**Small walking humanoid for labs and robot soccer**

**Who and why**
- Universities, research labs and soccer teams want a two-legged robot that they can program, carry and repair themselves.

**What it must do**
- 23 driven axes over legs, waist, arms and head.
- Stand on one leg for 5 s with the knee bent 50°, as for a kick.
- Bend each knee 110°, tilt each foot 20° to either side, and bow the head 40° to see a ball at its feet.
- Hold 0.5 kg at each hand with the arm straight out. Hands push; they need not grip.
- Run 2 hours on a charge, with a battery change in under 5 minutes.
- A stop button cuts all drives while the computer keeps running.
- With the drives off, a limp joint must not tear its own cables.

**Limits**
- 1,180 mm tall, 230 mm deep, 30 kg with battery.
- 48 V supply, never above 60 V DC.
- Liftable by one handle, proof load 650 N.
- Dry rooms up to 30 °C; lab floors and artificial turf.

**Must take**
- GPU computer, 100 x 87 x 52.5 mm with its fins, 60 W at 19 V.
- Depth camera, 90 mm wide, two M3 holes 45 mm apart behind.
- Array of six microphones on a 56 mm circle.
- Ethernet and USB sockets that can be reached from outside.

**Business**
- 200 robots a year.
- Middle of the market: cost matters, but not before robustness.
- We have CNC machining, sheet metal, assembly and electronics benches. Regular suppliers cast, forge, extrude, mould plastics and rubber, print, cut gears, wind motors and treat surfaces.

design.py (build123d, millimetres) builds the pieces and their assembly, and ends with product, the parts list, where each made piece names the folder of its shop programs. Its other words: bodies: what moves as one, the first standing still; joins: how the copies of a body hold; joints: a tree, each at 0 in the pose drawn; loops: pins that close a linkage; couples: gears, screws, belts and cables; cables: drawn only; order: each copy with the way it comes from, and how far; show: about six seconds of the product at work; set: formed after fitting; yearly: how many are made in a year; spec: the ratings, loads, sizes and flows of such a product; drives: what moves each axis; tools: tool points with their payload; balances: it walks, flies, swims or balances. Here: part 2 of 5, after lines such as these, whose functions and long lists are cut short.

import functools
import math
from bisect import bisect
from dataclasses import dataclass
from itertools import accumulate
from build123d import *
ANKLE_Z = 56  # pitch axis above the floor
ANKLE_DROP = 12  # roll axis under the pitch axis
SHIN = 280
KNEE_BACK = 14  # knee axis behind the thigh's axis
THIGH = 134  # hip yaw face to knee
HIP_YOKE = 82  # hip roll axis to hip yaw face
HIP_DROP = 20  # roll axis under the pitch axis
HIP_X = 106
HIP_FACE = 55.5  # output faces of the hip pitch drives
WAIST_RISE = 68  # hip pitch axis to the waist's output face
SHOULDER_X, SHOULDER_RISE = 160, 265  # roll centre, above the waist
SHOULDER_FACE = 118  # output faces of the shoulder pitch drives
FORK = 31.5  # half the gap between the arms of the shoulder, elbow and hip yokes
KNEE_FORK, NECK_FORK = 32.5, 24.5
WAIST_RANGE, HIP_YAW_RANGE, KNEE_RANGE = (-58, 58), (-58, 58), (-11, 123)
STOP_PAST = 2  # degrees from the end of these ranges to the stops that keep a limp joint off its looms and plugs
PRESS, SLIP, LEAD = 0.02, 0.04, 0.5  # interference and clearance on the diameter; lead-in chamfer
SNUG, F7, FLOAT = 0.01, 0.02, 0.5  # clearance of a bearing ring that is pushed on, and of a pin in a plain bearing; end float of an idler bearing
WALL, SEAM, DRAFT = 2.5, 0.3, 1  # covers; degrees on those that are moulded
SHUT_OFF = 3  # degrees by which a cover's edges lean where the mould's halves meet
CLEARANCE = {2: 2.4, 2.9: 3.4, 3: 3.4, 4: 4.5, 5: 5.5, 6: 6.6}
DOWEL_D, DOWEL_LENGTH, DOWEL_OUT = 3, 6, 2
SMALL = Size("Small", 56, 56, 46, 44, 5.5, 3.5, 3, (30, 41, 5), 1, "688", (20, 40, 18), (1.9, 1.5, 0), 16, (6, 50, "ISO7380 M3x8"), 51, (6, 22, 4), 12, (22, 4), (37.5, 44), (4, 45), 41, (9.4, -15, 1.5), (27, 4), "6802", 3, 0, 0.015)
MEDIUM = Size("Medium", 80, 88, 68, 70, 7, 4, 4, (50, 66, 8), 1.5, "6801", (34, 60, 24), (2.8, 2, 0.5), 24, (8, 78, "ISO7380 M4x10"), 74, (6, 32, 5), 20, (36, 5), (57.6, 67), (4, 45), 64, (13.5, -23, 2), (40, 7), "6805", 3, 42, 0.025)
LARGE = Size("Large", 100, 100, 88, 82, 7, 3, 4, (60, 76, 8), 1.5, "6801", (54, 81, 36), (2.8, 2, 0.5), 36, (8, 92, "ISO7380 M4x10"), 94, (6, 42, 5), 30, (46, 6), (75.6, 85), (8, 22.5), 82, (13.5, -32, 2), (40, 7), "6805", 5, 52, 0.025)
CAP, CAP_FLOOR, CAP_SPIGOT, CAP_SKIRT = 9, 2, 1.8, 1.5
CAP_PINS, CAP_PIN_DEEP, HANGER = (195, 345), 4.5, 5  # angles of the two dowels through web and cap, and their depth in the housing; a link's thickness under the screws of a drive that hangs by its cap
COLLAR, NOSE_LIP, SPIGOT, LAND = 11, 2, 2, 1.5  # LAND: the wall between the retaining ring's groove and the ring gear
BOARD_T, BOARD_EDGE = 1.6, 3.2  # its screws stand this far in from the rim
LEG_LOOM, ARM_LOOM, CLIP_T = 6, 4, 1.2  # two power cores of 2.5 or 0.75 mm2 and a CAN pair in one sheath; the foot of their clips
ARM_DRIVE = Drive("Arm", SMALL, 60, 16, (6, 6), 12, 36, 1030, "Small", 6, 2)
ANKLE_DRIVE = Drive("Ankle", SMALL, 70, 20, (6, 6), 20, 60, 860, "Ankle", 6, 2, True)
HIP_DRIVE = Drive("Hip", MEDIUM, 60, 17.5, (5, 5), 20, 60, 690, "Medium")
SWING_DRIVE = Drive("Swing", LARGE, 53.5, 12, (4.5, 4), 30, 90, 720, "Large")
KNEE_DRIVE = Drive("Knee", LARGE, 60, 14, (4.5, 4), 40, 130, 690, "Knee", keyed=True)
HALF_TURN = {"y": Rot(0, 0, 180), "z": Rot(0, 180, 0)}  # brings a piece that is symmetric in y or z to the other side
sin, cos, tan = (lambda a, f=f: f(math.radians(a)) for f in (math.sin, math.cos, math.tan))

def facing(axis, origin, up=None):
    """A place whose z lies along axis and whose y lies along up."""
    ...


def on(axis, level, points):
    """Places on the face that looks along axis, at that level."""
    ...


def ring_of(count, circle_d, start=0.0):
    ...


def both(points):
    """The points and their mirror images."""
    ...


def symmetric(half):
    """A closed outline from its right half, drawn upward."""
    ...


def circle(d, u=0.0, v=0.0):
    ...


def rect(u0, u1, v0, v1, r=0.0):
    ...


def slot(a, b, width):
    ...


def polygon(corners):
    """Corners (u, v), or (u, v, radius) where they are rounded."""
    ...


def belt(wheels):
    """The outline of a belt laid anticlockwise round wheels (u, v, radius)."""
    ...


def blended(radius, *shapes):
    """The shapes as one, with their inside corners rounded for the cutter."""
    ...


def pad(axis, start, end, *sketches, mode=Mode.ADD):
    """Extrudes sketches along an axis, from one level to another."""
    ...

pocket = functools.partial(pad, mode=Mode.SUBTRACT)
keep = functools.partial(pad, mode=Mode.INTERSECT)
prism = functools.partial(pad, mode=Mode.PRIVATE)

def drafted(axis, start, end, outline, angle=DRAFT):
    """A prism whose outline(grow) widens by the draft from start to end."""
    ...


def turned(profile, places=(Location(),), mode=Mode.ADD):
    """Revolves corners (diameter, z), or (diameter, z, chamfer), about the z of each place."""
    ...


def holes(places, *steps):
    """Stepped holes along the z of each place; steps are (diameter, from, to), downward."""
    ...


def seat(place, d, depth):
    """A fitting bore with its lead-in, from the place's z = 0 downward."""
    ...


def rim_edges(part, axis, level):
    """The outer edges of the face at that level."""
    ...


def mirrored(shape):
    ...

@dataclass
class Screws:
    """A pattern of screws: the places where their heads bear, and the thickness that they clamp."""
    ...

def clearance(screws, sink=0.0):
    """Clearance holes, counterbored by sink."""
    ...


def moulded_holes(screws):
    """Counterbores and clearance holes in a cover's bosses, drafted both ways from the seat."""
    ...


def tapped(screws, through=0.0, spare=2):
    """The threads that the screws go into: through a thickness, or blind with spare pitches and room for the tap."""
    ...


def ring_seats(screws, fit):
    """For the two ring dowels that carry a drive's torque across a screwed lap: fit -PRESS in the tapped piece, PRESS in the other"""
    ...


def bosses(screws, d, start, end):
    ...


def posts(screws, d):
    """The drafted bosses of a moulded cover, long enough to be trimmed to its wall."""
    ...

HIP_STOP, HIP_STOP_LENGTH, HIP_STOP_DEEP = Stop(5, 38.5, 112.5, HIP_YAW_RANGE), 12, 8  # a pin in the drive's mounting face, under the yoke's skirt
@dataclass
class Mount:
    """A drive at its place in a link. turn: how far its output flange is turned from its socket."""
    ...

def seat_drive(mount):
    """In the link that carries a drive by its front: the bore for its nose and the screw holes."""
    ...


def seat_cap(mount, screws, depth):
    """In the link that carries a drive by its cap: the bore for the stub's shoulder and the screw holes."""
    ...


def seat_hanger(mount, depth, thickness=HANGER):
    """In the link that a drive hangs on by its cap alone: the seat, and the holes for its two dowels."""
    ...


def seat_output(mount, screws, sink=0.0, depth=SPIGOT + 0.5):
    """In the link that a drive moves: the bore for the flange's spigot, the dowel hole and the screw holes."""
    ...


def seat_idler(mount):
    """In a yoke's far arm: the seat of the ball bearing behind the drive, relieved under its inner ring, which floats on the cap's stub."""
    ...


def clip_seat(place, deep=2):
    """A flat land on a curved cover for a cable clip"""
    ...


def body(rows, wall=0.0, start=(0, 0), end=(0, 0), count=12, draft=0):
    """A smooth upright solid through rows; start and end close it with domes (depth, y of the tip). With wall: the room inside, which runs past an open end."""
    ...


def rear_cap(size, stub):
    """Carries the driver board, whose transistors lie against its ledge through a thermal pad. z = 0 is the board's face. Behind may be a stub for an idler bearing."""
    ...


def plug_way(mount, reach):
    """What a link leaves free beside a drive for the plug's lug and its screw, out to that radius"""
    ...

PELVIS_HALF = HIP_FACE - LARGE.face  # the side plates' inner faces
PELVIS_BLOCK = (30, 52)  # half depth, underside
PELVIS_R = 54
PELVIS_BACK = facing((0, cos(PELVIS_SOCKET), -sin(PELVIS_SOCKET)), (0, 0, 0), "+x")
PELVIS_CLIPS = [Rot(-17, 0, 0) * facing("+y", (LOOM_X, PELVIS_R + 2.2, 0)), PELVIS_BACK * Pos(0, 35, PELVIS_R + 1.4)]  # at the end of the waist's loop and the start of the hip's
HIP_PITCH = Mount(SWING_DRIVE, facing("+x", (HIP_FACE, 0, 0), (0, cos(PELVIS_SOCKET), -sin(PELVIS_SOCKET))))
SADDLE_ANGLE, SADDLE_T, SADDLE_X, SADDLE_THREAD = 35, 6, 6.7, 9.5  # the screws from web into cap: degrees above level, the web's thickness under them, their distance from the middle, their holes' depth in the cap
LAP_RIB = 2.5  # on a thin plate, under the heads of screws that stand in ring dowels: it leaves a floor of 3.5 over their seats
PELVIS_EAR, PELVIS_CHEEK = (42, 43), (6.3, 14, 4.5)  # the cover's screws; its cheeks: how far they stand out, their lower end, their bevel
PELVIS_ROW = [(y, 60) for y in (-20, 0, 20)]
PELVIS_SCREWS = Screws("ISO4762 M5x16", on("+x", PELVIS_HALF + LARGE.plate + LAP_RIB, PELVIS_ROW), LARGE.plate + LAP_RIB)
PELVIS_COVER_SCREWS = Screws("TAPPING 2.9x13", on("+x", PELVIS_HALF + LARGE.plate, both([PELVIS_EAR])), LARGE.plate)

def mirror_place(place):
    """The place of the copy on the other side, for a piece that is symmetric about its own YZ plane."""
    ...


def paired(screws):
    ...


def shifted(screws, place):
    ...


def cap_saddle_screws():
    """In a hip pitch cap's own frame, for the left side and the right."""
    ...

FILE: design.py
def make_large_cap():
    """For the hip pitch drives: its rim is tapped for the pelvis's web, with a pocket behind the ledge for the tap."""
    with BuildPart() as part:
        add(rear_cap(LARGE, False))
        with BuildSketch(mode=Mode.PRIVATE) as hollow:
            Circle(LARGE.bore / 2 - CAP_SKIRT - 0.5)
            add(rect(-50, 50, -60, -33.5), mode=Mode.INTERSECT)
            fillet(hollow.vertices().group_by(Axis.Y)[-1], 2.1)
        pocket("z", -BOARD_T, CAP_FLOOR - CAP, hollow.sketch)
        tapped(cap_saddle_screws(), through=SADDLE_THREAD)
    return part.part


def pelvis_plate_outline(play=0.0):
    y, z = PELVIS_EAR
    return belt([(0, 0, 51 + play), (y, z, 5 + play), (24, 60, 6 + play), (-24, 60, 6 + play), (-y, z, 5 + play)])


def make_pelvis_plate():
    with BuildPart() as part:
        pad("x", PELVIS_HALF, PELVIS_HALF + LARGE.plate, pelvis_plate_outline())
        pad("x", PELVIS_HALF, PELVIS_HALF + PELVIS_SCREWS.grip, slot(PELVIS_ROW[0], PELVIS_ROW[-1], 11))
        seat_drive(HIP_PITCH)
        clearance(PELVIS_SCREWS)
        ring_seats(PELVIS_SCREWS, PRESS)
        clearance(PELVIS_COVER_SCREWS)
    return part.part


def pelvis_cover(side):
    """Half of the silver band round the hip pitch drives, with a bevelled cheek over each drive's plate: side -1 in front, 1 behind."""
    half, top, (out, low, bevel) = PELVIS_HALF, WAIST_RISE - 2, PELVIS_CHEEK

    def outline(inset, drop=0.0):
        r, high = PELVIS_R - inset, top - drop
        return polygon([(-r - 2, -r, r - 1), (r + 2, -r, r - 1), (r + 2, 57 - 0.5 * drop, 3), (44 - 0.4 * inset, high, 3), (0.4 * inset - 44, high, 3), (-r - 2, 57 - 0.5 * drop, 3)])

    with BuildPart() as part:
        pad("x", -half, half, outline(0))
        with BuildPart(mode=Mode.PRIVATE) as cheek:
            pad("x", -half - out, half + out, outline(0))
            keep("z", low, top, polygon(symmetric([(half, -PELVIS_R - 2), (half + out, bevel - PELVIS_R - 2), (half + out, PELVIS_R + 2 - bevel), (half, PELVIS_R + 2)])))
        add(cheek.part)
        for s in (1, -1):
            pad("x", s * (half - 19), s * (half - 5), circle(2 * PELVIS_R - 12, 0, -7.5))  # two low feet, which run out into the band
        pocket("x", 3 - half, half - 3, outline(WALL, WALL))
        pad("x", -half, half, *[polygon([(s * 37, 38), (s * 54, 32), (s * 54, 50), (s * 37, 50)]) for s in (1, -1)])
        pocket("x", 14 - half, half - 14, outline(WALL + 0.1, WALL + 0.1))
        for s in (1, -1):
            pocket("x", s * half, s * (half + LARGE.plate + 0.4), pelvis_plate_outline(SEAM))
        pocket("x", -half - out, half + out, circle(LARGE.d + 1), rect(-PELVIS_BLOCK[0] - SEAM, PELVIS_BLOCK[0] + SEAM, 0, top))
        tapped(paired(PELVIS_COVER_SCREWS))
        holes(paired(PELVIS_COVER_SCREWS).seats, (PELVIS_COVER_SCREWS.counterbore, out, 0))
        keep("y", side * SEAM / 2, side * 70, rect(-70, 70, -70, 70))
        if side > 0:
            add(prism("z", 45, 60, rect(-11, 11, -28, 28, 3), rect(-11, 30, -17, 17, 3)).moved(PELVIS_BACK), mode=Mode.SUBTRACT)  # for the plugs
            for place in (*PELVIS_CLIPS, *map(mirror_place, PELVIS_CLIPS)):
                clip_seat(place)
    return part.part


def make_pelvis_front_cover(): return pelvis_cover(-1)
def make_pelvis_rear_cover(): return pelvis_cover(1)


# ---------------------------------------------------------------- hip: about the roll centre
HIP_WALL = HIP_FACE - HIP_X
HIP_PITCH_HERE = Mount(SWING_DRIVE, facing("+x", (HIP_WALL, 0, HIP_DROP), "+y"))
HIP_BLOCK_SCREWS = HIP_PITCH_HERE.output("ISO7380 M5x12", 3.4)
HIP_ROLL = Mount(HIP_DRIVE, facing("-y", (0, -FORK, 0), "+z"))
HIP_YAW = Mount(HIP_DRIVE, facing("+z", (0, 0, -HIP_YOKE), "+y"))
HIP_ARM_T, HIP_FRONT_T, HIP_ARM_R, HIP_ARM_W, HIP_BASE_T = 11, 13, 29, 24.5, 8
HIP_RELIEF, HIP_CAP = 3, (46, 1.8, 27)  # of the front arm, where it passes the cover; the cap over its screws: diameter, thickness, its boss
HIP_DRUM = (72, 7.3)  # the block's drum on the pitch output: diameter, length
HIP_BOSS = (-27, -67.5, (20, -42.5, 39), (15, -49, 45))  # the rounded bosses beside the front arm: y, bottom of the outer step, both steps (depth, top, end); they pass pelvis and torso at the hip's limits
HIP_FACE_Y, HIP_COVER_T = MEDIUM.face - FORK - MEDIUM.plate, 3.6
HIP_COVER_SCREWS = Screws("ISO7380 M3x8", on("-y", HIP_FACE_Y - 1.2, [(-7, 48.6), (22, 43.2)]), 1.2)
HIP_BLOCK_CLIP, HIP_CLIP = facing("+y", (-39, 26, 52)), facing("+y", (0, FORK + HIP_ARM_T, -50))  # at the end of the pitch loop, and between the roll and the yaw loop
HIP_HOOD = (0, 10)  # centre of the arch over the roll drive
HIP_ARM_SCREWS = HIP_ROLL.output("ISO4762 M5x16", 5.8)
HIP_BASE_SCREWS = HIP_YAW.output("ISO4762 M5x16", 7)
HIP_FOOT = [(x, 16 - HIP_YOKE) for x in (-15, 0, 15)]
HIP_FRONT_SCREWS = Screws("ISO4762 M4x12", on("-y", -FORK - 5.5, HIP_FOOT), 5.5)
HIP_REAR_SCREWS = Screws("ISO4762 M4x12", on("+y", FORK + 6, HIP_FOOT), 6)


def hip_face():
    return blended(8.5, belt([(0, 0, MEDIUM.collar / 2), (*HIP_HOOD, MEDIUM.collar / 2)]), hip_cradle())


def hip_cradle():
    wall = HIP_WALL + 4
    return polygon([(wall, -22, 2), (-17, -22), (-17, 40), (-14, 48), (-38, 67, 3), (wall, 67, 2)])


def make_hip_block_left():
    """A drum on the hip pitch output, and a cradle on it with the ring that carries the roll drive."""
    face, (d, long) = MEDIUM.face - FORK, HIP_DRUM
    with BuildPart() as part:
        pad("y", face, 26, hip_cradle())
        pad("y", face, face + COLLAR, blended(8.5, circle(MEDIUM.collar, *HIP_HOOD), hip_cradle()))
        pad("y", HIP_FACE_Y, face, hip_face())
        pad("x", HIP_WALL, HIP_WALL + long, circle(d, 0, HIP_DROP))
        chamfer(rim_edges(part, "x", HIP_WALL), 1)
        pocket("y", face, d / 2, circle(MEDIUM.collar + 0.4))
        pocket("y", face, 26, rect(20, 60, -40, 36.5))  # lets a key through
        pocket("y", face + COLLAR, 26, rect(-31, 0, 20, 80))
        seat_drive(HIP_ROLL)
        seat_output(HIP_PITCH_HERE, HIP_BLOCK_SCREWS, sink=40)
        tapped(HIP_COVER_SCREWS)
    return part.part


def make_hip_block_right(): return mirrored(make_hip_block_left())


def make_hip_cover_left():
    """Hides the roll drive's screws: a stepped ring, the arch behind it, and a wedge of a hood toward the pelvis."""
    back, front, wall = HIP_FACE_Y, HIP_FACE_Y - HIP_COVER_T, HIP_WALL + HIP_DRUM[1] + SEAM
    axis, hood = on("-y", back, [(0, 0)]), polygon([(wall, 35), (-17, 36), (-17, 50.4, 2), (-38, 67, 3), (wall, 67)])
    with BuildPart() as part:
        pad("y", back, back - 2.9, hip_face())
        turned([(0, 0), (MEDIUM.collar - 0.6, 0), (MEDIUM.collar - 0.6, HIP_COVER_T, 0.5), (0, HIP_COVER_T)], axis)
        with BuildPart(mode=Mode.PRIVATE) as step:
            turned([(0, 0), (MEDIUM.collar - 3, 0), (MEDIUM.collar - 3, HIP_COVER_T + 4.5, 1.5), (MEDIUM.nose + 6, HIP_COVER_T + 4.5), (MEDIUM.nose + 6, HIP_COVER_T + 2, 0.5), (0, HIP_COVER_T + 2)], axis)
            keep("y", back, back - 20, polygon([(0, 0), (60 * cos(40), 60 * sin(40)), (20, 60), (-28, 60), (-28, 34)]))  # clear of the arm's swing
        add(step.part)
        add(prism("y", back, back - 14, hood) & prism("x", wall, 0, polygon([(back, 35), (back - 10, 35), (back - 13, 42), (back - 4, 67), (back, 67)])) & prism("z", 30, 70, polygon([(wall, back), (wall, back - 14), (-30, back - 14), (-16, back - 8), (-16, back)])))
        pocket("y", back, back - 20, circle(MEDIUM.nose + 0.6), rect(-60, wall, -50, 80))
        holes(HIP_ROLL.front().seats, (8.2, 2.5, 0))
        clearance(HIP_COVER_SCREWS, sink=10)
    return part.part


def make_hip_cover_right(): return mirrored(make_hip_cover_left())


def make_hip_ring():
    """The orange trim on the nose of the roll drive."""
    with BuildPart() as part:
        turned([(MEDIUM.roller[0] + 11, -2), (MEDIUM.nose, -2), (MEDIUM.nose, -0.5, 0.5), (MEDIUM.roller[0] + 11, -0.5, 0.3)])
    return part.part


HIP_TRIM = (-34, 7, -28, 33, 2)  # the orange strip on the cover: x, width, bottom, top, thickness
HIP_GUARD = (-18, 48, 2.5, 5)  # the orange guard on the cover's outer rim: middle and span in degrees, thickness, how far it reaches over the face


def make_hip_trim():
    """The upright orange strip beside the front arm; z = 0 is the cover's face."""
    _, wide, low, high, t = HIP_TRIM
    with BuildPart() as part:
        pad("z", 0, t, slot((0, low + wide / 2), (0, high - wide / 2), wide))
        fillet(rim_edges(part, "z", t), 1)
        pocket("z", 0, t, slot((0, 6), (0, 22), 2.4))
    return part.part


def make_hip_guard():
    """An arc about the roll axis, round the rim of the cover and over the drive's collar; z = 0 is the cover's face."""
    (_, span, t, over), r, deep = HIP_GUARD, MEDIUM.collar / 2, HIP_COVER_T + MEDIUM.plate + COLLAR - 1
    with BuildPart() as part:
        with BuildSketch(Plane.XZ.rotated((0, 0, -span / 2))):
            add(polygon([(r + SEAM, 0), (r - over, 0), (r - over, 2, 1), (r + t, 2, 2), (r + t, -deep, 1.5), (r + SEAM, -deep)]))
        revolve(axis=Axis.Z, revolution_arc=span)
    return part.part


def hip_arm(side):
    end, t = HIP_BASE_T - HIP_YOKE, HIP_FRONT_T if side < 0 else HIP_ARM_T
    outside = side * (FORK + t)
    with BuildPart() as part:
        pad("y", side * FORK, outside, blended(15, circle(2 * HIP_ARM_R), rect(-HIP_ARM_W, HIP_ARM_W, end, 0, 4)))
        chamfer(rim_edges(part, "y", outside), 2.5)
        pocket("y", side * FORK, side * (FORK + 7.5), rect(-19, 19, -54, -26, 6))
        if side < 0:
            pocket("y", -FORK, -FORK - HIP_RELIEF, circle(112).cut(circle(2 * HIP_ARM_R - 6)))
            seat_output(HIP_ROLL, HIP_ARM_SCREWS, sink=8, depth=t)
            pocket("y", outside, outside + HIP_CAP[1], circle(HIP_CAP[0] + 2 * SEAM))
            pocket("y", outside, outside + 0.8, slot((0, -14), (0, -60), 2.2), slot((0, 14), (0, 25), 2.2))
            ring_seats(HIP_FRONT_SCREWS, PRESS)
        else:
            seat_idler(HIP_ROLL)
        clearance(HIP_FRONT_SCREWS if side < 0 else HIP_REAR_SCREWS, sink=8)
    return part.part


def make_hip_front_arm(): return hip_arm(-1)
def make_hip_rear_arm(): return hip_arm(1)


def make_hip_plug():
    """Lies flush over the front arm's screws, with a round boss in the middle and the arm's groove across it; z = 0 is the arm's face."""
    d, (wide, t, boss) = MEDIUM.spigot + SLIP, HIP_CAP
    with BuildPart() as part:
        turned([(0, 1.2), (boss, 1.2, 0.7), (boss, -0.6), (boss + 2, -0.6), (boss + 2, 0), (wide, 0), (wide, -t), (d - 0.1, -t), (d - 0.1, -7, LEAD), (d - 4, -7), (d - 4, -0.8), (0, -0.8)])
        pocket("z", -0.6, 0, *[rect(-1.1, 1.1, s * (boss / 2 + 0.5), s * wide) for s in (1, -1)])
        holes([Location()], (2, 1.2, 0.6))
    return part.part


def make_hip_yoke_base():
    """On the hip yaw output; its skirt shields the drive's nose, and a stepped round boss stands on each side of the front arm."""
    z, (y, low, (d, top, step), (tip, high, end)), inner = -HIP_YOKE, HIP_BOSS, HIP_ARM_W + SEAM
    with BuildPart() as part:
        pad("z", z - 5.5, z + HIP_BASE_T, circle(MEDIUM.collar - 2))
        pad("z", z + HIP_BASE_T, z + 24, rect(-inner, inner, -FORK, y + d / 2), rect(-23, 23, 20, FORK, 3))
        for s in (1, -1):
            pad("x", s * inner, s * step, circle(d, y, top - d / 2), rect(y - d / 2, y + d / 2, z + HIP_BASE_T, top - d / 2))
            pad("x", s * step, s * end, slot((y, low + tip / 2), (y, high - tip / 2), tip))
            holes(on("+x" if s > 0 else "-x", s * end, [(y, (low + high) / 2)]), (9, 0, -18))
        pocket("z", z + HIP_BASE_SCREWS.grip, z + 24, circle(44))
        pocket("z", z - 5.5, z, circle(MEDIUM.nose + 4), HIP_STOP.groove())
        seat_output(HIP_YAW, HIP_BASE_SCREWS, depth=HIP_BASE_SCREWS.grip)
        tapped(HIP_FRONT_SCREWS)
        ring_seats(HIP_FRONT_SCREWS, -PRESS)
        tapped(HIP_REAR_SCREWS)
    return part.part


# ---------------------------------------------------------------- thigh: about the knee's centre
THIGH_AXIS = -KNEE_BACK
THIGH_TOP = THIGH - HIP_DRIVE.length  # the yaw drive's cap
THIGH_DISC, THIGH_UNDER, THIGH_DEEP = HANGER, 51.5, 27
KNEE_SOCKET = 24  # degrees behind upright
KNEE = Mount(KNEE_DRIVE, facing("+x", (KNEE_FORK, 0, 0), (0, sin(KNEE_SOCKET), cos(KNEE_SOCKET))))
THIGH_OUTER, THIGH_INNER, THIGH_INNER_T = KNEE_FORK - LARGE.face, KNEE_FORK - KNEE_DRIVE.length, 3
HIP_YAW_HERE = Mount(HIP_DRIVE, facing("+z", (0, THIGH_AXIS, THIGH), "+y"))
THIGH_HOLES = [(THIGH_AXIS + y, 59) for y in (-19, 0, 19)]
THIGH_OUTER_SCREWS = Screws("ISO7380 M5x16", on("+x", THIGH_OUTER + LARGE.plate + LAP_RIB, THIGH_HOLES), LARGE.plate + LAP_RIB)
THIGH_INNER_SCREWS = Screws("ISO7380 M5x12", on("-x", THIGH_INNER - THIGH_INNER_T, THIGH_HOLES), THIGH_INNER_T)
THIGH_FRONT_SCREWS = Screws("ISO4762 M3x12", on("-y", THIGH_AXIS - THIGH_DEEP - 7, both([(7, 59)])), 7)
THIGH_REAR_SCREWS = Screws("ISO4762 M3x12", on("+y", THIGH_AXIS + THIGH_DEEP + 7, both([(7, 59)])), 7)
KNEE_DISC, KNEE_CAP_R = 48, 58
BRIDGE_BACK, KNEE_STOP = 22, (40, 66)  # the back of the shin's bridge; from where to where, down the shin, the thigh's stop lies along it
THIGH_CLIP = facing("-x", (-43.2, -5, 74))  # at the start of the knee's loop
SEAM_LINE = (0.8, 0.6)  # width and depth of the grooves that are the seams of a one-piece cover
THIGH_ROWS = ((10, -42, 42, -48, 29, 4, -14), (36, -42, 42, -52.4, 29, 3.6, -14), (56, -42.6, 42.6, -56.6, 29, 2.9, -14), (85, -43, 43, -57, 29, 2.3, -14), (114, -43, 43, -57, 29, 2.1, -14))
THIGH_SEAM = THIGH_AXIS - SEAM / 2
THIGH_FRONT_EDGE = [(THIGH_SEAM, THIGH - 1), (-60, THIGH + 1.5), (-70, THIGH + 1.5), (-70, -58), (-44, -44), (-30, -30), (THIGH_SEAM, -29)]
THIGH_REAR_EDGE = [(THIGH_AXIS + SEAM / 2, 51), (16, 52.5), (32, 54), (32, 85), (12, 86, 6), (6, 112, 4), (THIGH_AXIS + 2.8, 113), (THIGH_AXIS + SEAM / 2, 113)]
THIGH_PORTS = {-1: [THIGH_HOLES[0], (THIGH_AXIS - 8, 74)], 1: [(THIGH_AXIS + 8, THIGH_HOLES[0][1])]}  # small holes in the covers' sides
THIGH_PORT_D, TONGUE = 4, (9, 18, -62.5, 93)  # the tongue: half widths of its face and its root, its face, its lower end


def make_thigh_block():
    """Under the hip yaw drive; the thigh plates are screwed to its flats. It is built about the thigh's axis"""
    drive = Mount(HIP_DRIVE, Pos(0, 0, THIGH))
    with BuildPart() as part:
        pad("z", THIGH_TOP - THIGH_DISC, THIGH_TOP, circle(MEDIUM.d))
        pad("z", THIGH_UNDER, THIGH_TOP - THIGH_DISC, rect(THIGH_INNER, THIGH_OUTER, -THIGH_DEEP, THIGH_DEEP, 2))
        seat_hanger(drive, THIGH_TOP - THIGH_UNDER)
        holes([HALF_TURN["y"] * p for p in drive.cap_pins(-HIP_DRIVE.length)], (DOWEL_D + PRESS, THIGH_DISC, 0))  # for the other leg
        for screws in (THIGH_OUTER_SCREWS, THIGH_INNER_SCREWS, THIGH_FRONT_SCREWS, THIGH_REAR_SCREWS):
            tapped(shifted(screws, Pos(0, -THIGH_AXIS)))
        ring_seats(shifted(THIGH_OUTER_SCREWS, Pos(0, -THIGH_AXIS)), -PRESS)
    return part.part


def thigh_plate_outline(play=0.0):
    return belt([(0, 0, 51 + play), (THIGH_AXIS + 20, 59.5, 5.5 + play), (THIGH_AXIS - 20, 59.5, 5.5 + play)])


def make_thigh_outer_plate_left():
    """The folded shin rests on the spur at its back"""
    folded = KNEE_RANGE[1] + STOP_PAST
    root, tip = ((BRIDGE_BACK * cos(folded) + down * sin(folded), BRIDGE_BACK * sin(folded) - down * cos(folded)) for down in KNEE_STOP)
    with BuildPart() as part:
        pad("x", THIGH_OUTER, THIGH_OUTER + LARGE.plate, blended(3.2, thigh_plate_outline(), polygon([root, (*tip, 1.5), THIGH_HOLES[-1]])))
        pad("x", THIGH_OUTER, THIGH_OUTER + THIGH_OUTER_SCREWS.grip, slot(THIGH_HOLES[0], THIGH_HOLES[-1], 10.6))
        seat_drive(KNEE)
        clearance(THIGH_OUTER_SCREWS)
        ring_seats(THIGH_OUTER_SCREWS, PRESS)
    return part.part


def make_thigh_inner_plate_left():
    with BuildPart() as part:
        pad("x", THIGH_INNER, THIGH_INNER - THIGH_INNER_T, thigh_plate_outline())
        seat_cap(KNEE, KNEE.rear(THIGH_INNER_T), THIGH_INNER_T)
        pocket("x", THIGH_INNER, THIGH_INNER - THIGH_INNER_T, *[circle(18, *p) for p in ring_of(6, 58, -KNEE_SOCKET + 30)])
        clearance(THIGH_INNER_SCREWS)
    return part.part


def make_thigh_outer_plate_right(): return mirrored(make_thigh_outer_plate_left())
def make_thigh_inner_plate_right(): return mirrored(make_thigh_inner_plate_left())


def thigh_skin(wall):
    return body(THIGH_ROWS, wall, draft=DRAFT)


def knee_cap(wall):
    """A barrel about the knee's axis."""
    half = [(43.6 - 0.6 * wall, 51 - 0.6 * wall), (38 - 0.45 * wall, 56 - 0.9 * wall), (28, KNEE_CAP_R - 0.4 - wall)]
    with BuildPart() as part:
        with BuildSketch(Plane.XY):
            with BuildLine():
                Spline(*[(-x, -r) for x, r in half], (0, wall - KNEE_CAP_R), *[(x, -r) for x, r in reversed(half)])
                Polyline((half[0][0], -half[0][1]), (half[0][0] + 0.3 * wall + 0.4, -KNEE_DISC - 1), (half[0][0], 0), (-half[0][0], 0), (-half[0][0] - 0.3 * wall - 0.4, -KNEE_DISC - 1), (-half[0][0], -half[0][1]))
            make_face()
        revolve(axis=Axis.X)
    return part.part

def thigh_tongue(wall):
    """Hollow, and open at the top."""
    face, root, y, low = TONGUE
    plan = polygon(symmetric([(face - 0.3 * wall, y + wall, 2), (root - wall, y + 5.5 + 0.55 * wall, 2), (root - wall + 0.4, -40)]))
    return prism("z", low, THIGH + 5, plan) & prism("x", -30, 30, polygon([(-70, low + 1.5 + wall), (-40, low + wall), (-40, THIGH + 5), (-70, THIGH + 5)]))


def thigh_front_openings():
    """Beside the tongue; the window that lets the shin pass; room for the yaw drive's collar, the knee's arms and the thigh's plates. All widen toward the seam."""
    return [*[drafted("y", -70, 0, lambda grow: polygon([(s * (24 - grow), 89 - grow), (s * (26 - grow), 87 - grow), (s * 70, 80 - grow), (s * 70, 150), (s * (24 - grow), 150)]), SHUT_OFF) for s in (1, -1)],
            drafted("y", -70, -20, lambda grow: rect(-24.6 - grow, 24.6 + grow, -90, grow - 14.6, 13), 2 * DRAFT),
            prism("z", 100, 150, circle(MEDIUM.collar + 1, 0, THIGH_AXIS)) & prism("x", -60, 60, polygon([(-70, 114), (0, 110.4), (0, 150), (-70, 150)])),
            prism("x", -70, 70, circle(2 * KNEE_DISC + 3)), prism("x", -40, 40, thigh_plate_outline(SEAM)) & prism("z", -60, 70, polygon(symmetric([(30.6, -55), (31.6, 0)])))]


def make_thigh_front_cover():
    """Flows from the round thigh into the knee cap, whose window lets the shin pass; a tongue shields the yaw drive."""
    seam = SEAM_LINE[0]
    with BuildPart() as part:
        add(thigh_skin(0))
        add(prism("x", -50, 50, polygon([(-70, 39.4), (-10, 40.2), (-10, 40.6), (-70, 41.4)])).cut(thigh_skin(SEAM_LINE[1])), mode=Mode.SUBTRACT)
        add(prism("y", -70, -30, *[rect(s * 26, s * (26 + seam), 47, 82) for s in (1, -1)]).cut(thigh_skin(SEAM_LINE[1])), mode=Mode.SUBTRACT)  # the creases beside its front
        add(knee_cap(0).cut(prism("y", -70, -20, *[rect(s * 31, s * (31 + seam), -70, 30) for s in (1, -1)]).cut(knee_cap(SEAM_LINE[1]))))
        add(thigh_tongue(0))
        add(prism("y", -70, -30, rect(-TONGUE[0] - 3, TONGUE[0] + 3, 80, TONGUE[3] - 5, 1.5)) & thigh_skin(0).moved(Pos(0, -1.5)))
        add([thigh_skin(WALL), knee_cap(WALL), thigh_tongue(WALL), *thigh_front_openings()], mode=Mode.SUBTRACT)
        keep("x", -50, 50, polygon(THIGH_FRONT_EDGE))
        add(posts(THIGH_FRONT_SCREWS, 9) & thigh_skin(WALL / 3))
        moulded_holes(THIGH_FRONT_SCREWS)
        holes(on("-y", TONGUE[2], both([(4.5, TONGUE[3] + 6), (4.5, THIGH - 3)])), (1.6, 0, -1))
        pocket("x", -50, 50, *[circle(THIGH_PORT_D, *p) for p in THIGH_PORTS[-1]])
    return part.part


def thigh_rear_openings():
    """For the plugs"""
    return [drafted("y", 6, 40, lambda grow: rect(u0 - grow, u1 + grow, v0 - grow, v1 + grow, r), SHUT_OFF) for u0, u1, v0, v1, r in ((-10, 10, 74, 94, 3), (17, 60, 40, 75, 4), (-60, -17, 40, 75, 4))]


def make_thigh_rear_cover():
    x, y, z = THIGH_CLIP.position
    with BuildPart() as part:
        add(thigh_skin(0))
        add(drafted("y", y + 7.5, THIGH_AXIS, lambda grow: rect(x + 0.17 - grow, grow - x - 0.17, z - 7.5 - grow, z + 7.5 + grow, 1), 0.6))  # a land on each side for a cable clip
        add([thigh_skin(WALL), *thigh_rear_openings()], mode=Mode.SUBTRACT)
        pocket("x", -50, 50, *[circle(THIGH_PORT_D, *p) for p in THIGH_PORTS[1]])
        keep("x", -50, 50, polygon(THIGH_REAR_EDGE))
        add(posts(THIGH_REAR_SCREWS, 9) & thigh_skin(WALL / 3))
        moulded_holes(THIGH_REAR_SCREWS)
    return part.part


# ---------------------------------------------------------------- shin: about the knee's centre
UPPER_MOTOR, LOWER_MOTOR = (14, -100), (16, -159)
MOTOR_RING, SPINE, ROD_WAY, ANKLE_SLOT = 61.6, 17.5, 9.5, 11.5  # outside diameter; half widths
ANKLE_FACE = ANKLE_DRIVE.length / 2
ANKLE_UPPER = Mount(ANKLE_DRIVE, facing("+x", (ANKLE_FACE, *UPPER_MOTOR), "+y"))
ANKLE_LOWER = Mount(ANKLE_DRIVE, facing("-x", (-ANKLE_FACE, *LOWER_MOTOR), "+y"))
CRANK, CRANK_T, CRANK_HUB, CRANK_END, CRANK_DIP = 48, 7, 19, 10, 49  # radius, thickness, radii of its hub and its end; how far the upper one turns down
CRANK_RISE = {UPPER_MOTOR: -2, LOWER_MOTOR: -13}  # degrees above level: in no pose of the foot is a rod's lever under 30, so the motors' peak gives 2 kN at most
HEEL_BAR, HEEL_X = (34, 18), 31  # from the ankle's pitch axis; the rods' eyes on it
ROD_X, ROD_T, ROD_W, ROD_EYE = 28, 6, 11, 24
LONG_BOW, SHORT_BOW = (24, 4.5), (13, 2)  # how far a rod bows, and how much wider it is in the middle
BALL, RACE_FIT = (8, 10, 17, 19.5, 14), 0.05  # rod bearing: bore, neck, ball, outside, length; its interference, which keeps the eye on the ring up to a pull of 2.3 kN
KNEE_ARM_T = 9
KNEE_OUT = Mount(KNEE_DRIVE, facing("+x", (KNEE_FORK, 0, 0), "+z"))
KNEE_ARM_SCREWS = KNEE_OUT.output("ISO7380 M5x16", 5.5)
SHIN_HOLES = [(y, -61) for y in (-13.5, 0, 13.5)]
SHIN_OUTER_SCREWS = Screws("ISO7380 M6x25", on("+x", KNEE_FORK + 7.5, SHIN_HOLES), 7.5)  # a floor of 3 lies between their heads and the ring dowels' seats
SHIN_INNER_SCREWS = Screws("ISO4762 M6x16", on("-x", -KNEE_FORK - 3.5, SHIN_HOLES), 3.5)
SPINE_FRONT = -42
GUARD_HOLES = [(SPINE_FRONT + 4.5, z) for z in (-76, -177)]
RELIEF = 14  # the spine's half width under the guard's lugs, and where the rods pass the fork
GUARD_SCREWS = Screws("ISO7380 M3x8", on("+x", RELIEF + 2.4, GUARD_HOLES), 2.4)
GUARD_ROWS = ((-272, -19.4, 19.4, -19, 12, 4.5, -4), (-245, -19.6, 19.6, -25, 10, 4.5, -8), (-215, -19.8, 19.8, -36, 2, 4.5, -17), (-190, -20.5, 20.5, -46, -6, 4.5, -26), (-160, -22, 22, -54, -12, 4.5, -33),
              (-110, -23.6, 23.6, -58.5, -14, 4.5, -36), (-75, -24, 24, -59.5, -14, 4.5, -37), (-45, -24, 24, -58, -14, 4.5, -36))
GUARD_T = 2.2
GUARD_EDGE = [(-70, -271), (-13.5, -268), (-13, -250, 20), (-36, -196, 60), (-44.5, -165, 40), (-44.5, -80, 10), (-38, -58, 5), (-44, -46.4), (-55.4, -45.8), (-70, -45.8)]
GUARD_SEAMS, GUARD_RIB = (-196, -211), 10  # across the guard's lower part; half the width of the rib that runs on from there to the ankle
FORK_EYE, ANKLE_BOSS = 23, ((21, 19), (16, 21))  # the fork's end; the steps on it round the pitch pin: diameter, half width
CALF_SPOTS = {1: [(24, -198), (48, -116)], -1: [(49, -118), (49, -140)]}
CALF_SEAT = 25  # the frame's face round each drive's cap
KNEE_COVER_X = -KNEE_FORK - KNEE_ARM_T
GUIDE_AT, GUIDE_TOP, GUIDE_END = (KNEE_COVER_X - 8.9, 9.2), -24, -44  # the channel for the loom
CALF_CLIP = facing("-x", (-46, GUIDE_AT[1] + 3, UPPER_MOTOR[1]))
GUIDE_SCREWS = Screws("ISO4762 M3x12", on("-x", KNEE_COVER_X - 7, [(0, 30), (0, -38)]), 7)


def calf_screws(side):
    return Screws("ISO7380 M3x8", on("+x" if side > 0 else "-x", side * (CALF_SEAT + 3), CALF_SPOTS[side]), 3)


def knee_arm_outline(inset=0.0):
    tail = polygon([(-22 + inset, inset - 69, 9 - inset), (22 - inset, inset - 69, 9 - inset), (26 - inset, -20), (inset - 26, -20)])
    return blended(12, circle(2 * (KNEE_DISC - inset)), tail)


def make_knee_outer_arm():
    outside = KNEE_FORK + KNEE_ARM_T
    with BuildPart() as part:
        pad("x", KNEE_FORK, outside, knee_arm_outline())
        chamfer(rim_edges(part, "x", outside), 2)
        chamfer(rim_edges(part, "x", KNEE_FORK), 1.5)  # the long rod's eye passes under this edge
        turned([(0, 0), (64, 0), (57, KNEE_ARM_SCREWS.grip - KNEE_ARM_T), (0, KNEE_ARM_SCREWS.grip - KNEE_ARM_T)], on("+x", outside, [(0, 0)]), Mode.SUBTRACT)
        seat_output(KNEE_OUT, KNEE_ARM_SCREWS, depth=KNEE_ARM_T)
        clearance(SHIN_OUTER_SCREWS, sink=7)
        ring_seats(SHIN_OUTER_SCREWS, PRESS)
    return part.part


def make_knee_inner_arm():
    with BuildPart() as part:
        pad("x", -KNEE_FORK, KNEE_COVER_X, knee_arm_outline())
        seat_idler(KNEE_OUT)
        pocket("x", -KNEE_FORK, KNEE_COVER_X, *[circle(20, *p) for p in both([(32 * cos(25), 32 * sin(25)), (32 * cos(25), -32 * sin(25))])])
        clearance(SHIN_INNER_SCREWS, sink=7)
        tapped(GUIDE_SCREWS, through=KNEE_ARM_T)
    return part.part


def make_knee_cover():
    """Closes the inner knee arm."""
    with BuildPart() as part:
        pad("x", KNEE_COVER_X, KNEE_COVER_X - 4.5, knee_arm_outline(0.5))
        fillet(rim_edges(part, "x", KNEE_COVER_X - 4.5), 3.5)
        pocket("x", KNEE_COVER_X, KNEE_COVER_X - 2.3, knee_arm_outline(3))
        bosses(GUIDE_SCREWS, 9, -3, -GUIDE_SCREWS.grip)
        clearance(GUIDE_SCREWS)
    return part.part


def make_knee_cable_guide_left():
    """The orange strip that leads the shin's loom down the inside of the knee. The finished loom is pushed in sideways past the lips of its channel."""
    base = KNEE_COVER_X - 4.5
    with BuildPart() as part:
        pad("x", base, base - 6.5, slot((0, 30), (0, -38), 11))
        fillet(rim_edges(part, "x", base - 6.5), 2)
        pad("z", GUIDE_END, GUIDE_TOP, rect(base, GUIDE_AT[0] - 3.4, 3, 2 * GUIDE_AT[1] - 4, 1))
        pocket("z", GUIDE_END, GUIDE_TOP, circle(LEG_LOOM + 0.2, *GUIDE_AT), rect(GUIDE_AT[0], base - 10, GUIDE_AT[1] - 2.5, GUIDE_AT[1] + 2.5))
        clearance(GUIDE_SCREWS, sink=6)
    return part.part


def make_knee_cable_guide_right(): return mirrored(make_knee_cable_guide_left())


def make_shin_frame_left():
    """One billet: the bridge under the knee, two drive pockets that open to opposite sides, the spine and the ankle fork."""
    upper, lower = circle(MOTOR_RING, *UPPER_MOTOR), circle(MOTOR_RING, *LOWER_MOTOR)
    bridge = polygon([(-19.5, -53, 2), (-19.5, -64.8, 6), (4, -77), (BRIDGE_BACK, -90), (BRIDGE_BACK, -53, 2)])
    calf = polygon([(-4, -100), (-4, -175), (10, -203, 4), (32, -203, 5), (35, -170), (55, -150, 8), (55, -110, 8), (30, -100)])
    spine = polygon([(-10, -53), (-34, -53, 6), (SPINE_FRONT, -70, 8), (SPINE_FRONT, -176, 40), (-13, -250, 40), (-9, -SHIN), (9, -SHIN), (14, -235, 60), (14, -190), (10, -60)])
    with BuildPart() as part:
        pad("x", -SPINE, SPINE, blended(6.5, spine, bridge, upper, lower, calf, circle(FORK_EYE, 0, -SHIN)).cut(circle(13, -34.7, -211)))
        for side in (1, -1):
            pad("x", side * SPINE, side * CALF_SEAT, blended(6.5, bridge, upper, lower, calf))
        pad("x", CALF_SEAT, KNEE_FORK, blended(6.5, bridge, upper))
        pad("x", -CALF_SEAT, -KNEE_FORK, circle(MOTOR_RING - 1.6, *LOWER_MOTOR))
        pad("x", -CALF_SEAT, -KNEE_FORK, polygon([(-19, -53.5, 2), (-19, -64.3, 5.5), (-11, -68.3), (21.5, -68.3, 2), (21.5, -53.5, 2)]))
        pocket("x", ANKLE_FACE - SMALL.face, -KNEE_FORK, circle(SMALL.d + 0.4, *UPPER_MOTOR))
        pocket("x", SMALL.face - ANKLE_FACE, KNEE_FORK, circle(SMALL.d + 0.4, *LOWER_MOTOR))
        pocket("x", -CALF_SEAT, CALF_SEAT, slot((-28, -96), (-27, -152), 16), circle(13, 39.5, -129), slot((-9, -207), (0, -236), 15))
        for side in (1, -1):
            pocket("x", side * ROD_WAY, side * SPINE, slot((-21, -187), (16, -243), 25))  # the rods swing in here as the foot rolls
            pocket("x", side * ROD_WAY, side * SPINE, slot((-38.5, -200), (-19.5, -248), 13))  # a rebate along each front edge
            pocket("x", side * RELIEF, side * SPINE, *[slot(p, (-70, p[1]), 9.6) for p in GUARD_HOLES])
            pocket("x", side * RELIEF, side * SPINE, slot((-12, -215), (13.5, -256.5), 32))
        for d, half in ANKLE_BOSS:
            for side in (1, -1):
                pad("x", side * SPINE, side * half, circle(d, 0, -SHIN))
        pocket("y", -30, 30, rect(-ANKLE_SLOT, ANKLE_SLOT, -SHIN - 20, -SHIN + 22, 5))
        for mount in (ANKLE_UPPER, ANKLE_LOWER):
            seat_drive(mount)
            holes(mount.dowels(), (DOWEL_D + PRESS, SMALL.plate, 0))
            add(plug_way(mount, 50), mode=Mode.SUBTRACT)
        holes(on("+x", ANKLE_BOSS[-1][1], [(0, -SHIN)]), (PIN - F7 - PRESS, 0, -2 * ANKLE_BOSS[-1][1]))
        for screws in (SHIN_OUTER_SCREWS, SHIN_INNER_SCREWS, paired(GUARD_SCREWS), calf_screws(1), calf_screws(-1)):
            tapped(screws)
        ring_seats(SHIN_OUTER_SCREWS, -PRESS)
    return part.part


def make_shin_frame_right(): return make_shin_frame_left().mirror(Plane.YZ)


def guard_skin(wall):
    return body(GUARD_ROWS, wall, count=18, draft=DRAFT)


def make_shin_guard():
    """One sweep from the knee to the ankle, where it forks round the cross. Four lugs reach back to the spine."""
    with BuildPart() as part:
        add(guard_skin(0))
        seams = [polygon([(-70, z - 0.6), (-10, z + 0.2), (-10, z + 0.6), (-70, z + 1.4)]) for z in GUARD_SEAMS]
        add(prism("x", -30, 30, *seams).cut(guard_skin(SEAM_LINE[1])), mode=Mode.SUBTRACT)
        add(prism("y", -70, -10, *[rect(s * GUARD_RIB, s * (GUARD_RIB + 1.2), *ends) for s in (1, -1) for ends in ((-280, GUARD_SEAMS[1] - 2), (-55, -40))]).cut(guard_skin(SEAM_LINE[1])), mode=Mode.SUBTRACT)
        add(guard_skin(GUARD_T), mode=Mode.SUBTRACT)
        keep("x", -30, 30, polygon(GUARD_EDGE))
        pocket("y", -40, 0, rect(-ANKLE_SLOT - 1, ANKLE_SLOT + 1, -290, -252, 6))
        for side in (1, -1):
            faces = drafted("y", SPINE_FRONT + 9, -70, lambda grow: rect(side * (RELIEF + 0.1 - grow), side * (RELIEF + GUARD_SCREWS.grip - 0.08 + grow), -200, -50), 0.6)
            add(prism("x", side * 10, side * 20, *[belt([(*p, 4.4), (-66, p[1], 5)]) for p in GUARD_HOLES]) & faces & guard_skin(GUARD_T / 2))
        holes(paired(GUARD_SCREWS).seats, (GUARD_SCREWS.counterbore, 8, 0), (CLEARANCE[3], 0, -GUARD_SCREWS.grip - 1))
    return part.part


def make_calf_outer_cover_left():
    """A long smooth shield over the lower drive's cap, which rises behind the upper crank and tapers in toward the ankle."""
    (y, z), high, screws = LOWER_MOTOR, 40, calf_screws(1)
    lowest = UPPER_MOTOR[0] - CRANK * cos(CRANK_DIP), UPPER_MOTOR[1] - CRANK * sin(CRANK_DIP)
    with BuildPart() as part:
        pad("x", CALF_SEAT, high, belt([(y, z, SMALL.d / 2 + 3), (20, -195, 13), (29, -194, 13), (45, -148, 12), (46, -116, 11), (33, -98, 14)]))
        fillet(rim_edges(part, "x", high), 4)
        pocket("y", -30, 60, polygon([(high + 1, z - 18), (high - 0.6, z - 30, 30), (CALF_SEAT + 4, z - 50), (high + 1, z - 50)]), polygon([(high + 1, -130), (high - 3, -80), (high + 1, -80)]))
        pocket("x", CALF_SEAT, high - 3.1, circle(SMALL.d + 1, y, z), rect(0, 26, -140, -124))
        pocket("x", CALF_SEAT, 35, rect(y, y + 45, z - 9, z + 9), rect(44, 62, z, -124))  # for the plug and its loom
        pocket("x", CALF_SEAT, ANKLE_FACE, circle(MOTOR_RING + 0.8, *UPPER_MOTOR), rect(-30, 23, -100, -70), rect(23, 60, -94, -70))
        pocket("x", CALF_SEAT, high, circle(ROD_EYE + 3, *lowest), circle(2 * CRANK_HUB + 10, *UPPER_MOTOR), belt([(*UPPER_MOTOR, CRANK_HUB + 1), (*lowest, CRANK_END + 1)]))
        clearance(screws, sink=20)
    return part.part


def make_calf_inner_cover_left():
    """Over the upper drive's cap."""
    (y, z), high = UPPER_MOTOR, 46
    with BuildPart() as part:
        pad("x", -CALF_SEAT, -high, belt([(y, z, SMALL.d / 2 + 2.1), (50, -140, 6), (50, -116, 6)]))
        fillet(rim_edges(part, "x", -high), 5.5)
        pocket("x", -CALF_SEAT, 4 - high, circle(SMALL.d + 1, y, z))
        pocket("x", -CALF_SEAT, -33, circle(MOTOR_RING + 0.8, *LOWER_MOTOR))
        pocket("x", -CALF_SEAT, 4 - high, rect(4, 26, -135, -120))  # ends the wall bluntly between both drives
        pocket("x", -CALF_SEAT, -ANKLE_FACE, rect(y, y + 45, z - 9, z + 9))  # for the plug
        pocket("x", -33, -high, circle(SMALL.d + 2.5, *LOWER_MOTOR))
        pocket("x", -CALF_SEAT, -33, rect(-30, 30, -72.5, -50))
        pocket("x", -CALF_SEAT, -high, rect(-30, 30, -69.6, -50))
        pocket("x", -CALF_SEAT, -33, rect(y - 11, y + 11, z, -50))  # ends the wall bluntly under the knee arm
        clearance(calf_screws(-1), sink=20)
    return part.part


def make_calf_outer_cover_right(): return mirrored(make_calf_outer_cover_left())
def make_calf_inner_cover_right(): return mirrored(make_calf_inner_cover_left())


def crank_pin(motor):
    return Vector(ROD_X, motor[0] - CRANK * cos(CRANK_RISE[motor]), motor[1] + CRANK * sin(CRANK_RISE[motor]))


HEEL = Vector(HEEL_X, HEEL_BAR[0], HEEL_BAR[1] - SHIN)
CRANK_MOUNT = Mount(ANKLE_DRIVE, Location())
CRANK_PIN_D, RIVET = 11, 0.8  # the pin's seat in the crank, and the countersink that its end is riveted into
CRANK_COLLAR, COLLAR_D, COLLAR_SUNK = 0.5, 14.5, 0.7  # the pin's collar: how far it stands between crank and ball, its diameter, how deep it lies in the crank
CRANK_LIFT = ROD_X + BALL[4] / 2 + CRANK_COLLAR - ANKLE_FACE  # the crank's arm above the output face
CRANK_SCREWS = CRANK_MOUNT.output("ISO7380 M4x16", 5)
JOURNAL = BALL[4] - 0.2  # of crank pin and heel bar: a little short, so that the screw's head holds the ball
CRANK_PIN_SCREW = Screws("ISO7380 M5x8", on("-z", -CRANK_COLLAR - BALL[4], [(0, 0)]), BALL[4] - JOURNAL)


def make_ankle_crank():
    """A flat lever about its drive's output face, with the arm along +y. Nothing stands out of it."""
    top = CRANK_LIFT + CRANK_T
    with BuildPart() as part:
        pad("z", CRANK_LIFT, top, belt([(0, 0, CRANK_HUB), (0, CRANK, CRANK_END)]))
        chamfer(rim_edges(part, "z", top), 1.5)
        pad("z", 0, CRANK_LIFT, circle(SMALL.roller[0] + 4))
        seat_output(CRANK_MOUNT, CRANK_SCREWS, sink=6)
        turned([(0, top), (CRANK_PIN_D + 2 * RIVET, top), (CRANK_PIN_D, top - RIVET), (CRANK_PIN_D, CRANK_LIFT + COLLAR_SUNK + 0.3), (CRANK_PIN_D + 0.6, CRANK_LIFT + COLLAR_SUNK), (COLLAR_D + 0.2, CRANK_LIFT + COLLAR_SUNK),
                (COLLAR_D + 0.2, CRANK_LIFT), (0, CRANK_LIFT)], [Pos(0, CRANK)], Mode.SUBTRACT)
    return part.part


def crank_pin_body(end):
    """end: the corners of its outer end."""
    journal, tip, d = BALL[0] - F7, -CRANK_COLLAR - JOURNAL, CRANK_PIN_D + 1.5 * PRESS
    with BuildPart() as part:
        turned([*end, (d, COLLAR_SUNK), (COLLAR_D, COLLAR_SUNK), (COLLAR_D, -CRANK_COLLAR, 0.3), (journal, -CRANK_COLLAR), (journal, tip, 0.3), (0, tip)])
        tapped(CRANK_PIN_SCREW)
    return part.part


def crank_pin_blank():
    """Before it is riveted: as much longer as fills the countersink."""
    top = CRANK_T + 2 * RIVET**2 / CRANK_PIN_D + 0.02
    return crank_pin_body([(0, top), (CRANK_PIN_D + 1.5 * PRESS, top, 0.3)])


def make_crank_pin():
    """Pressed into the crank, whose face is z = 0, up to its collar, and riveted flush. Its journal takes the rod's force, with 280 MPa of bending at most; the screw only keeps the ball on."""
    d = CRANK_PIN_D + 1.5 * PRESS
    return crank_pin_body([(0, CRANK_T), (CRANK_PIN_D + 2 * RIVET, CRANK_T), (d, CRANK_T - RIVET + 0.75 * PRESS)])


def ankle_rod(motor, bow, belly):
    """From its crank's eye at the origin along +y; it bows toward -x to clear the drives, and is widest where the motor's peak bends it most, with 240 MPa. Both faces are fluted."""
    length = (HEEL - crank_pin(motor)).length
    inner, arc, outer = (Edge.make_three_point_arc((0, 0), (-bow - share * belly, length / 2), (0, length)) for share in (0, 0.5, 1))
    with BuildPart() as part:
        with BuildSketch(mode=Mode.PRIVATE) as shank:
            SlotArc(inner, ROD_W)
            SlotArc(outer, ROD_W)
        pad("z", -ROD_T / 2, ROD_T / 2, blended(6, shank.sketch, circle(ROD_EYE), circle(ROD_EYE, 0, length)))
        with BuildSketch(mode=Mode.PRIVATE) as flute:
            SlotArc(arc.trim(19 / length, 1 - 19 / length), 4.4)
        for side in (1, -1):
            pocket("z", side * ROD_T / 2, side * (ROD_T / 2 - 0.8), flute.sketch)
        for y in (0, length):
            for face in (*on("+z", ROD_T / 2, [(0, y)]), *on("-z", -ROD_T / 2, [(0, y)])):
                seat(face, BALL[3] - RACE_FIT, ROD_T / 2)
    return part.part


def make_long_rod(): return ankle_rod(UPPER_MOTOR, *LONG_BOW)
def make_short_rod(): return ankle_rod(LOWER_MOTOR, *SHORT_BOW)


def rod_bearing(outer):
    """A spherical plain bearing with a wide inner ring, which tilts 33 degrees. The lips outside its outer ring's two V-grooves are staked into the chamfers of the rod's eye, and are drawn so."""
    bore, neck, ball, outside, length = BALL
    with BuildPart() as part:
        if outer:
            half = [(outside, ROD_T / 2 - LEAD), (outside - RACE_FIT + 2 * LEAD, ROD_T / 2), (outside - 0.3, ROD_T / 2), (outside - 1.3, ROD_T / 2 - 0.7), (outside - 2.1, ROD_T / 2), (0, ROD_T / 2)]
            turned([*half, *[(d, -z) for d, z in reversed(half)]])
            Sphere(ball / 2 + 0.04, mode=Mode.SUBTRACT)
        else:
            Sphere(ball / 2)
            Cylinder(neck / 2, length)
            Cylinder(ball, length, mode=Mode.INTERSECT)
            Cylinder(bore / 2, length, mode=Mode.SUBTRACT)
    return part.part


# ---------------------------------------------------------------- ankle and foot: about the ankle's pitch axis
PIN = 8
BUSH = (10, 7.5, 15, 1)  # flanged plain bush: outside, length, flange and its thickness
EAR, EAR_GAP = 8, 19.5
CROSS_X, CROSS_Y, CROSS_D = ANKLE_SLOT - BUSH[3] - 0.1, EAR_GAP - BUSH[3] - 0.1, 20  # half lengths of the barrels; their diameter
SOLE_T, FOOT_PLATE_T = 6, 6
SOLE_TOP = SOLE_T - ANKLE_Z
PLATE_TOP = SOLE_TOP + FOOT_PLATE_T
TOE, HEEL_END, FOOT_HALF, TOE_R, HEEL_R = -120, 99, 49, 44, 34
FOOT_WAIST = (41.5, -6, 140)  # half width, y, radius
FOOT_PLATE_INSET = 3.2
FOOT_TOP = ((-135, -31), (-105, -24.5), (-70, -18), (-35, -7), (0, 3), (40, 7), (75, 5), (112, -5))  # its top line
FOOT_EDGE = ((1.2, -10), (3, -5.5), (6.5, -2.2), (12, -0.4), (17, 1.2))  # its rounded shoulder: how far in, height from the top line
FOOT_POCKETS = (((3, -112), (24, -108), (36, -92), (34, -76), (3, -76)), ((3, -72), (33, -72), (37, -35), (3, -35)), ((3, 39), (34, 39), (34, 78), (24, 91), (3, 91)))  # between the foot plate's ribs
HEEL_BAR_D, HEEL_BAR_HALF = 12, HEEL_X - BALL[4] / 2
HEEL_SCREW = Screws(CRANK_PIN_SCREW.kind, on("+x", HEEL_X + BALL[4] / 2, [HEEL_BAR]), CRANK_PIN_SCREW.grip)
BRACKET_SCREWS = Screws("ISO7380 M4x10", on("-z", PLATE_TOP - 3.5, both([(15.5, -20), (15.5, 22)])), 3.5)
FOOT_SCREWS = Screws("ISO7380 M3x8", on("+x", FOOT_HALF - 1, [(y, SOLE_TOP + FOOT_PLATE_T / 2) for y in (-68, 58)]), FOOT_PLATE_INSET - 1)


def cross_seats():
    return [*on("+x", CROSS_X, [(0, 0)]), *on("-x", -CROSS_X, [(0, 0)]), *on("+y", CROSS_Y, [(0, -ANKLE_DROP)]), *on("-y", -CROSS_Y, [(0, -ANKLE_DROP)])]


def make_ankle_cross():
    """Holds four flanged bushes: two on the pitch pin, which bears 4 kN at the motors' peak, and two on the roll pin under it."""
    r = CROSS_D / 2
    tee = polygon([(-CROSS_Y, -ANKLE_DROP - r), (CROSS_Y, -ANKLE_DROP - r), (CROSS_Y, r - ANKLE_DROP), (r, r - ANKLE_DROP, 3.2), (r, r, r - 1.5), (-r, r, r - 1.5), (-r, r - ANKLE_DROP, 3.2), (-CROSS_Y, r - ANKLE_DROP)])
    with BuildPart() as part:
        pad("x", -CROSS_X, CROSS_X, tee)
        keep("y", -CROSS_Y, CROSS_Y, polygon(symmetric([(CROSS_X, -ANKLE_DROP - r, r), (CROSS_X, r + 1)])))
        for place, half in zip(cross_seats(), (CROSS_X, CROSS_X, CROSS_Y, CROSS_Y)):
            seat(place, BUSH[0] + SNUG, half)
    return part.part


def ankle_bush():
    """z = 0 is under its flange. Pressed into an H7 seat, its bore closes to 8.02, which leaves the f7 pin 0.04."""
    outside, length, flange, t = BUSH
    with BuildPart() as part:
        turned([(PIN + SLIP, t, 0.3), (flange, t), (flange, 0), (outside + SNUG + PRESS, 0), (outside + SNUG + PRESS, t - length, 0.3), (PIN + SLIP, t - length)])
    return part.part


def make_ankle_bracket():
    """Two ears for the roll pin; the rear one rises to the heel bar."""
    gap, (y, z) = EAR_GAP, HEEL_BAR
    ears = polygon([(-gap - EAR, PLATE_TOP), (gap + EAR + 4, PLATE_TOP), (gap + EAR + 4, -4, 12), (y + 15, z + 4, 9), (y - 5, z + 14, 9), (gap, 0, 8), (gap, PLATE_TOP + 8, 4), (-gap, PLATE_TOP + 8, 4), (-gap, -3, 2), (-gap - EAR, -3, 4)])
    with BuildPart() as part:
        pad("x", -10, 10, ears)
        pad("x", -21, 21, rect(-gap - EAR, gap + EAR + 4, PLATE_TOP, PLATE_TOP + 8))
        holes(on("-y", -gap - EAR, [(0, -ANKLE_DROP)]), (PIN - F7 - PRESS, 0, -2 * (gap + EAR) - 4))
        seat(on("+x", 10, [HEEL_BAR])[0], HEEL_BAR_D, 20)
        tapped(BRACKET_SCREWS, through=8)
    return part.part


def make_heel_bar():
    """Along z; its middle is pressed into the bracket up to the collar, and the rod bearings sit on its journals."""
    half, d, neck, journal, end = HEEL_BAR_HALF, HEEL_BAR_D, BALL[1], BALL[0] - F7, HEEL_BAR_HALF + JOURNAL
    with BuildPart() as part:
        turned([(0, end), (journal, end, 0.3), (journal, half), (neck, half), (neck, half - 2), (d + 2, 12), (d + 2, 10), (d + 2 * PRESS, 10), (d + 2 * PRESS, -10), (d - 1, -12), (neck, 2 - half), (neck, -half),
                (journal, -half), (journal, -end, 0.3), (0, -end)])
        tapped(Screws(HEEL_SCREW.kind, [*on("+z", half + BALL[4], [(0, 0)]), *on("-z", -half - BALL[4], [(0, 0)])], HEEL_SCREW.grip))
    return part.part


def foot_plan(inset=0.0):
    """A round toe, a waist and a round heel."""
    x, (waist, y, r) = FOOT_HALF - inset, FOOT_WAIST
    return polygon(symmetric([(x, TOE + inset, TOE_R - inset), (x, y - 44, 100 - inset), (waist - inset, y, r + inset), (x, y + 44, 100 - inset), (x, HEEL_END - inset, HEEL_R - inset)]))


def make_foot_plate():
    """Carries the sole and the cover"""
    with BuildPart() as part:
        pad("z", SOLE_TOP, PLATE_TOP, foot_plan(FOOT_PLATE_INSET))
        pocket("z", PLATE_TOP, SOLE_TOP + 1.6, *[polygon([(s * x, y, 6.5) for x, y in corners]) for s in (1, -1) for corners in FOOT_POCKETS])
        clearance(BRACKET_SCREWS, sink=3)
        tapped(paired(FOOT_SCREWS))
    return part.part


def make_sole():
    with BuildPart() as part:
        pad("z", -ANKLE_Z, SOLE_TOP, foot_plan(1))
        holes(on("+z", SOLE_TOP, [(p.position.X, p.position.Y) for p in BRACKET_SCREWS.seats]), (9, 0, -SOLE_T))
    return part.part


@functools.cache
def foot_skin(wall):
    """Upright walls, a rounded shoulder that follows the top line, and the top."""
    line = Edge.make_spline([Vector(y, z - wall) for y, z in FOOT_TOP])
    samples = [line @ (k / 200) for k in range(201)]
    plan = foot_plan().wire()
    start = plan.param_at_point((0, TOE, 0))
    spots = [(plan @ (t := (start + k / 72) % 1), (plan % t).cross(Vector(0, 0, 1))) for k in range(72)]
    inward = math.copysign(1, spots[0][1].Y)

    def top(y):
        k = bisect([p.X for p in samples], y)
        return samples[k - 1].Y + (samples[k].Y - samples[k - 1].Y) * (y - samples[k - 1].X) / (samples[k].X - samples[k - 1].X)

    def level(inset, height):
        points = [p + normal * inward * inset for p, normal in spots]
        return Wire([Edge.make_spline([Vector(p.X, p.Y, height(p.Y)) for p in points], periodic=True, parameters=list(range(len(points) + 1)))])

    levels = [level(wall, lambda y: SOLE_TOP - bool(wall)), level(wall + 0.2, lambda y: SOLE_TOP + 7), *[level(wall * (1 - inset / 25) + inset, lambda y: top(y) + rise + wall * (rise / -16)) for inset, rise in FOOT_EDGE],
              level(wall + FOOT_EDGE[-1][0] + 1, lambda y: 20)]
    with BuildPart() as part:
        add(Solid.make_loft(levels, ruled=True))
        with BuildSketch(mode=Mode.PRIVATE) as side:
            with BuildLine():
                add(line)
                Polyline(line @ 1, ((line @ 1).X, -70), ((line @ 0).X, -70), line @ 0)
            make_face()
        keep("x", -60, 60, side.sketch)
    return part.part


def ankle_opening():
    corners = lambda grow: [(28.5 + grow, -43.6 - grow, 14 + grow), (32.3 + grow, -4, 60), (39.3 + grow, 28, 30), (39.3 + grow, 58.8 + grow, 16 + grow)]
    return drafted("z", -22, 30, lambda grow: polygon(symmetric(corners(grow))), SHUT_OFF)


def make_foot_cover():
    screws = paired(FOOT_SCREWS)
    with BuildPart() as part:
        add(foot_skin(0))
        add(foot_skin(WALL), mode=Mode.SUBTRACT)
        add(ankle_opening(), mode=Mode.SUBTRACT)
        add(prism("x", -60, 60, polygon([(-52, -24), (-50.8, 10), (-53.2, 10)])).cut(foot_skin(SEAM_LINE[1])), mode=Mode.SUBTRACT)  # the seam across the instep
        edge = FOOT_HALF - FOOT_PLATE_INSET + 0.06
        for p in screws.seats:  # pads that bear on the foot plate and run out into the wall
            s = math.copysign(1, p.position.X)
            add(prism("y", p.position.Y - 5, p.position.Y + 5, polygon([(s * x, SOLE_TOP + z) for x, z in ((edge, 0), (edge + 3, 0), (edge + 3, 60), (edge - 0.6, 60))])) & foot_skin(WALL / 2))
        holes(screws.seats, (screws.counterbore, 3, 0), (CLEARANCE[3], 0, -screws.grip))
    return part.part


def toe_guard_place(side):
    return Pos(side * (FOOT_HALF - TOE_R), TOE + TOE_R, SOLE_TOP + 3.5) * Rot(0, 0, side * 26 - 90)


def make_toe_guard():
    """An arc about the centre of the toe's corner."""
    with BuildPart() as part:
        with BuildSketch(Plane.XZ.rotated((0, 0, -18))):
            add(polygon([(TOE_R - 0.02, -2.2), (TOE_R + 1.6, -2.2, 0.8), (TOE_R + 1.6, 2.2, 0.8), (TOE_R - 0.13, 2.2)]))
        revolve(axis=Axis.Z, revolution_arc=36)
    return part.part


# ---------------------------------------------------------------- shoulder and upper arm: about the roll centre
SHOULDER_WALL = SHOULDER_FACE - SHOULDER_X
SHOULDER_PITCH_HERE = Mount(ARM_DRIVE, facing("+x", (SHOULDER_WALL, 0, 0), "+y"))
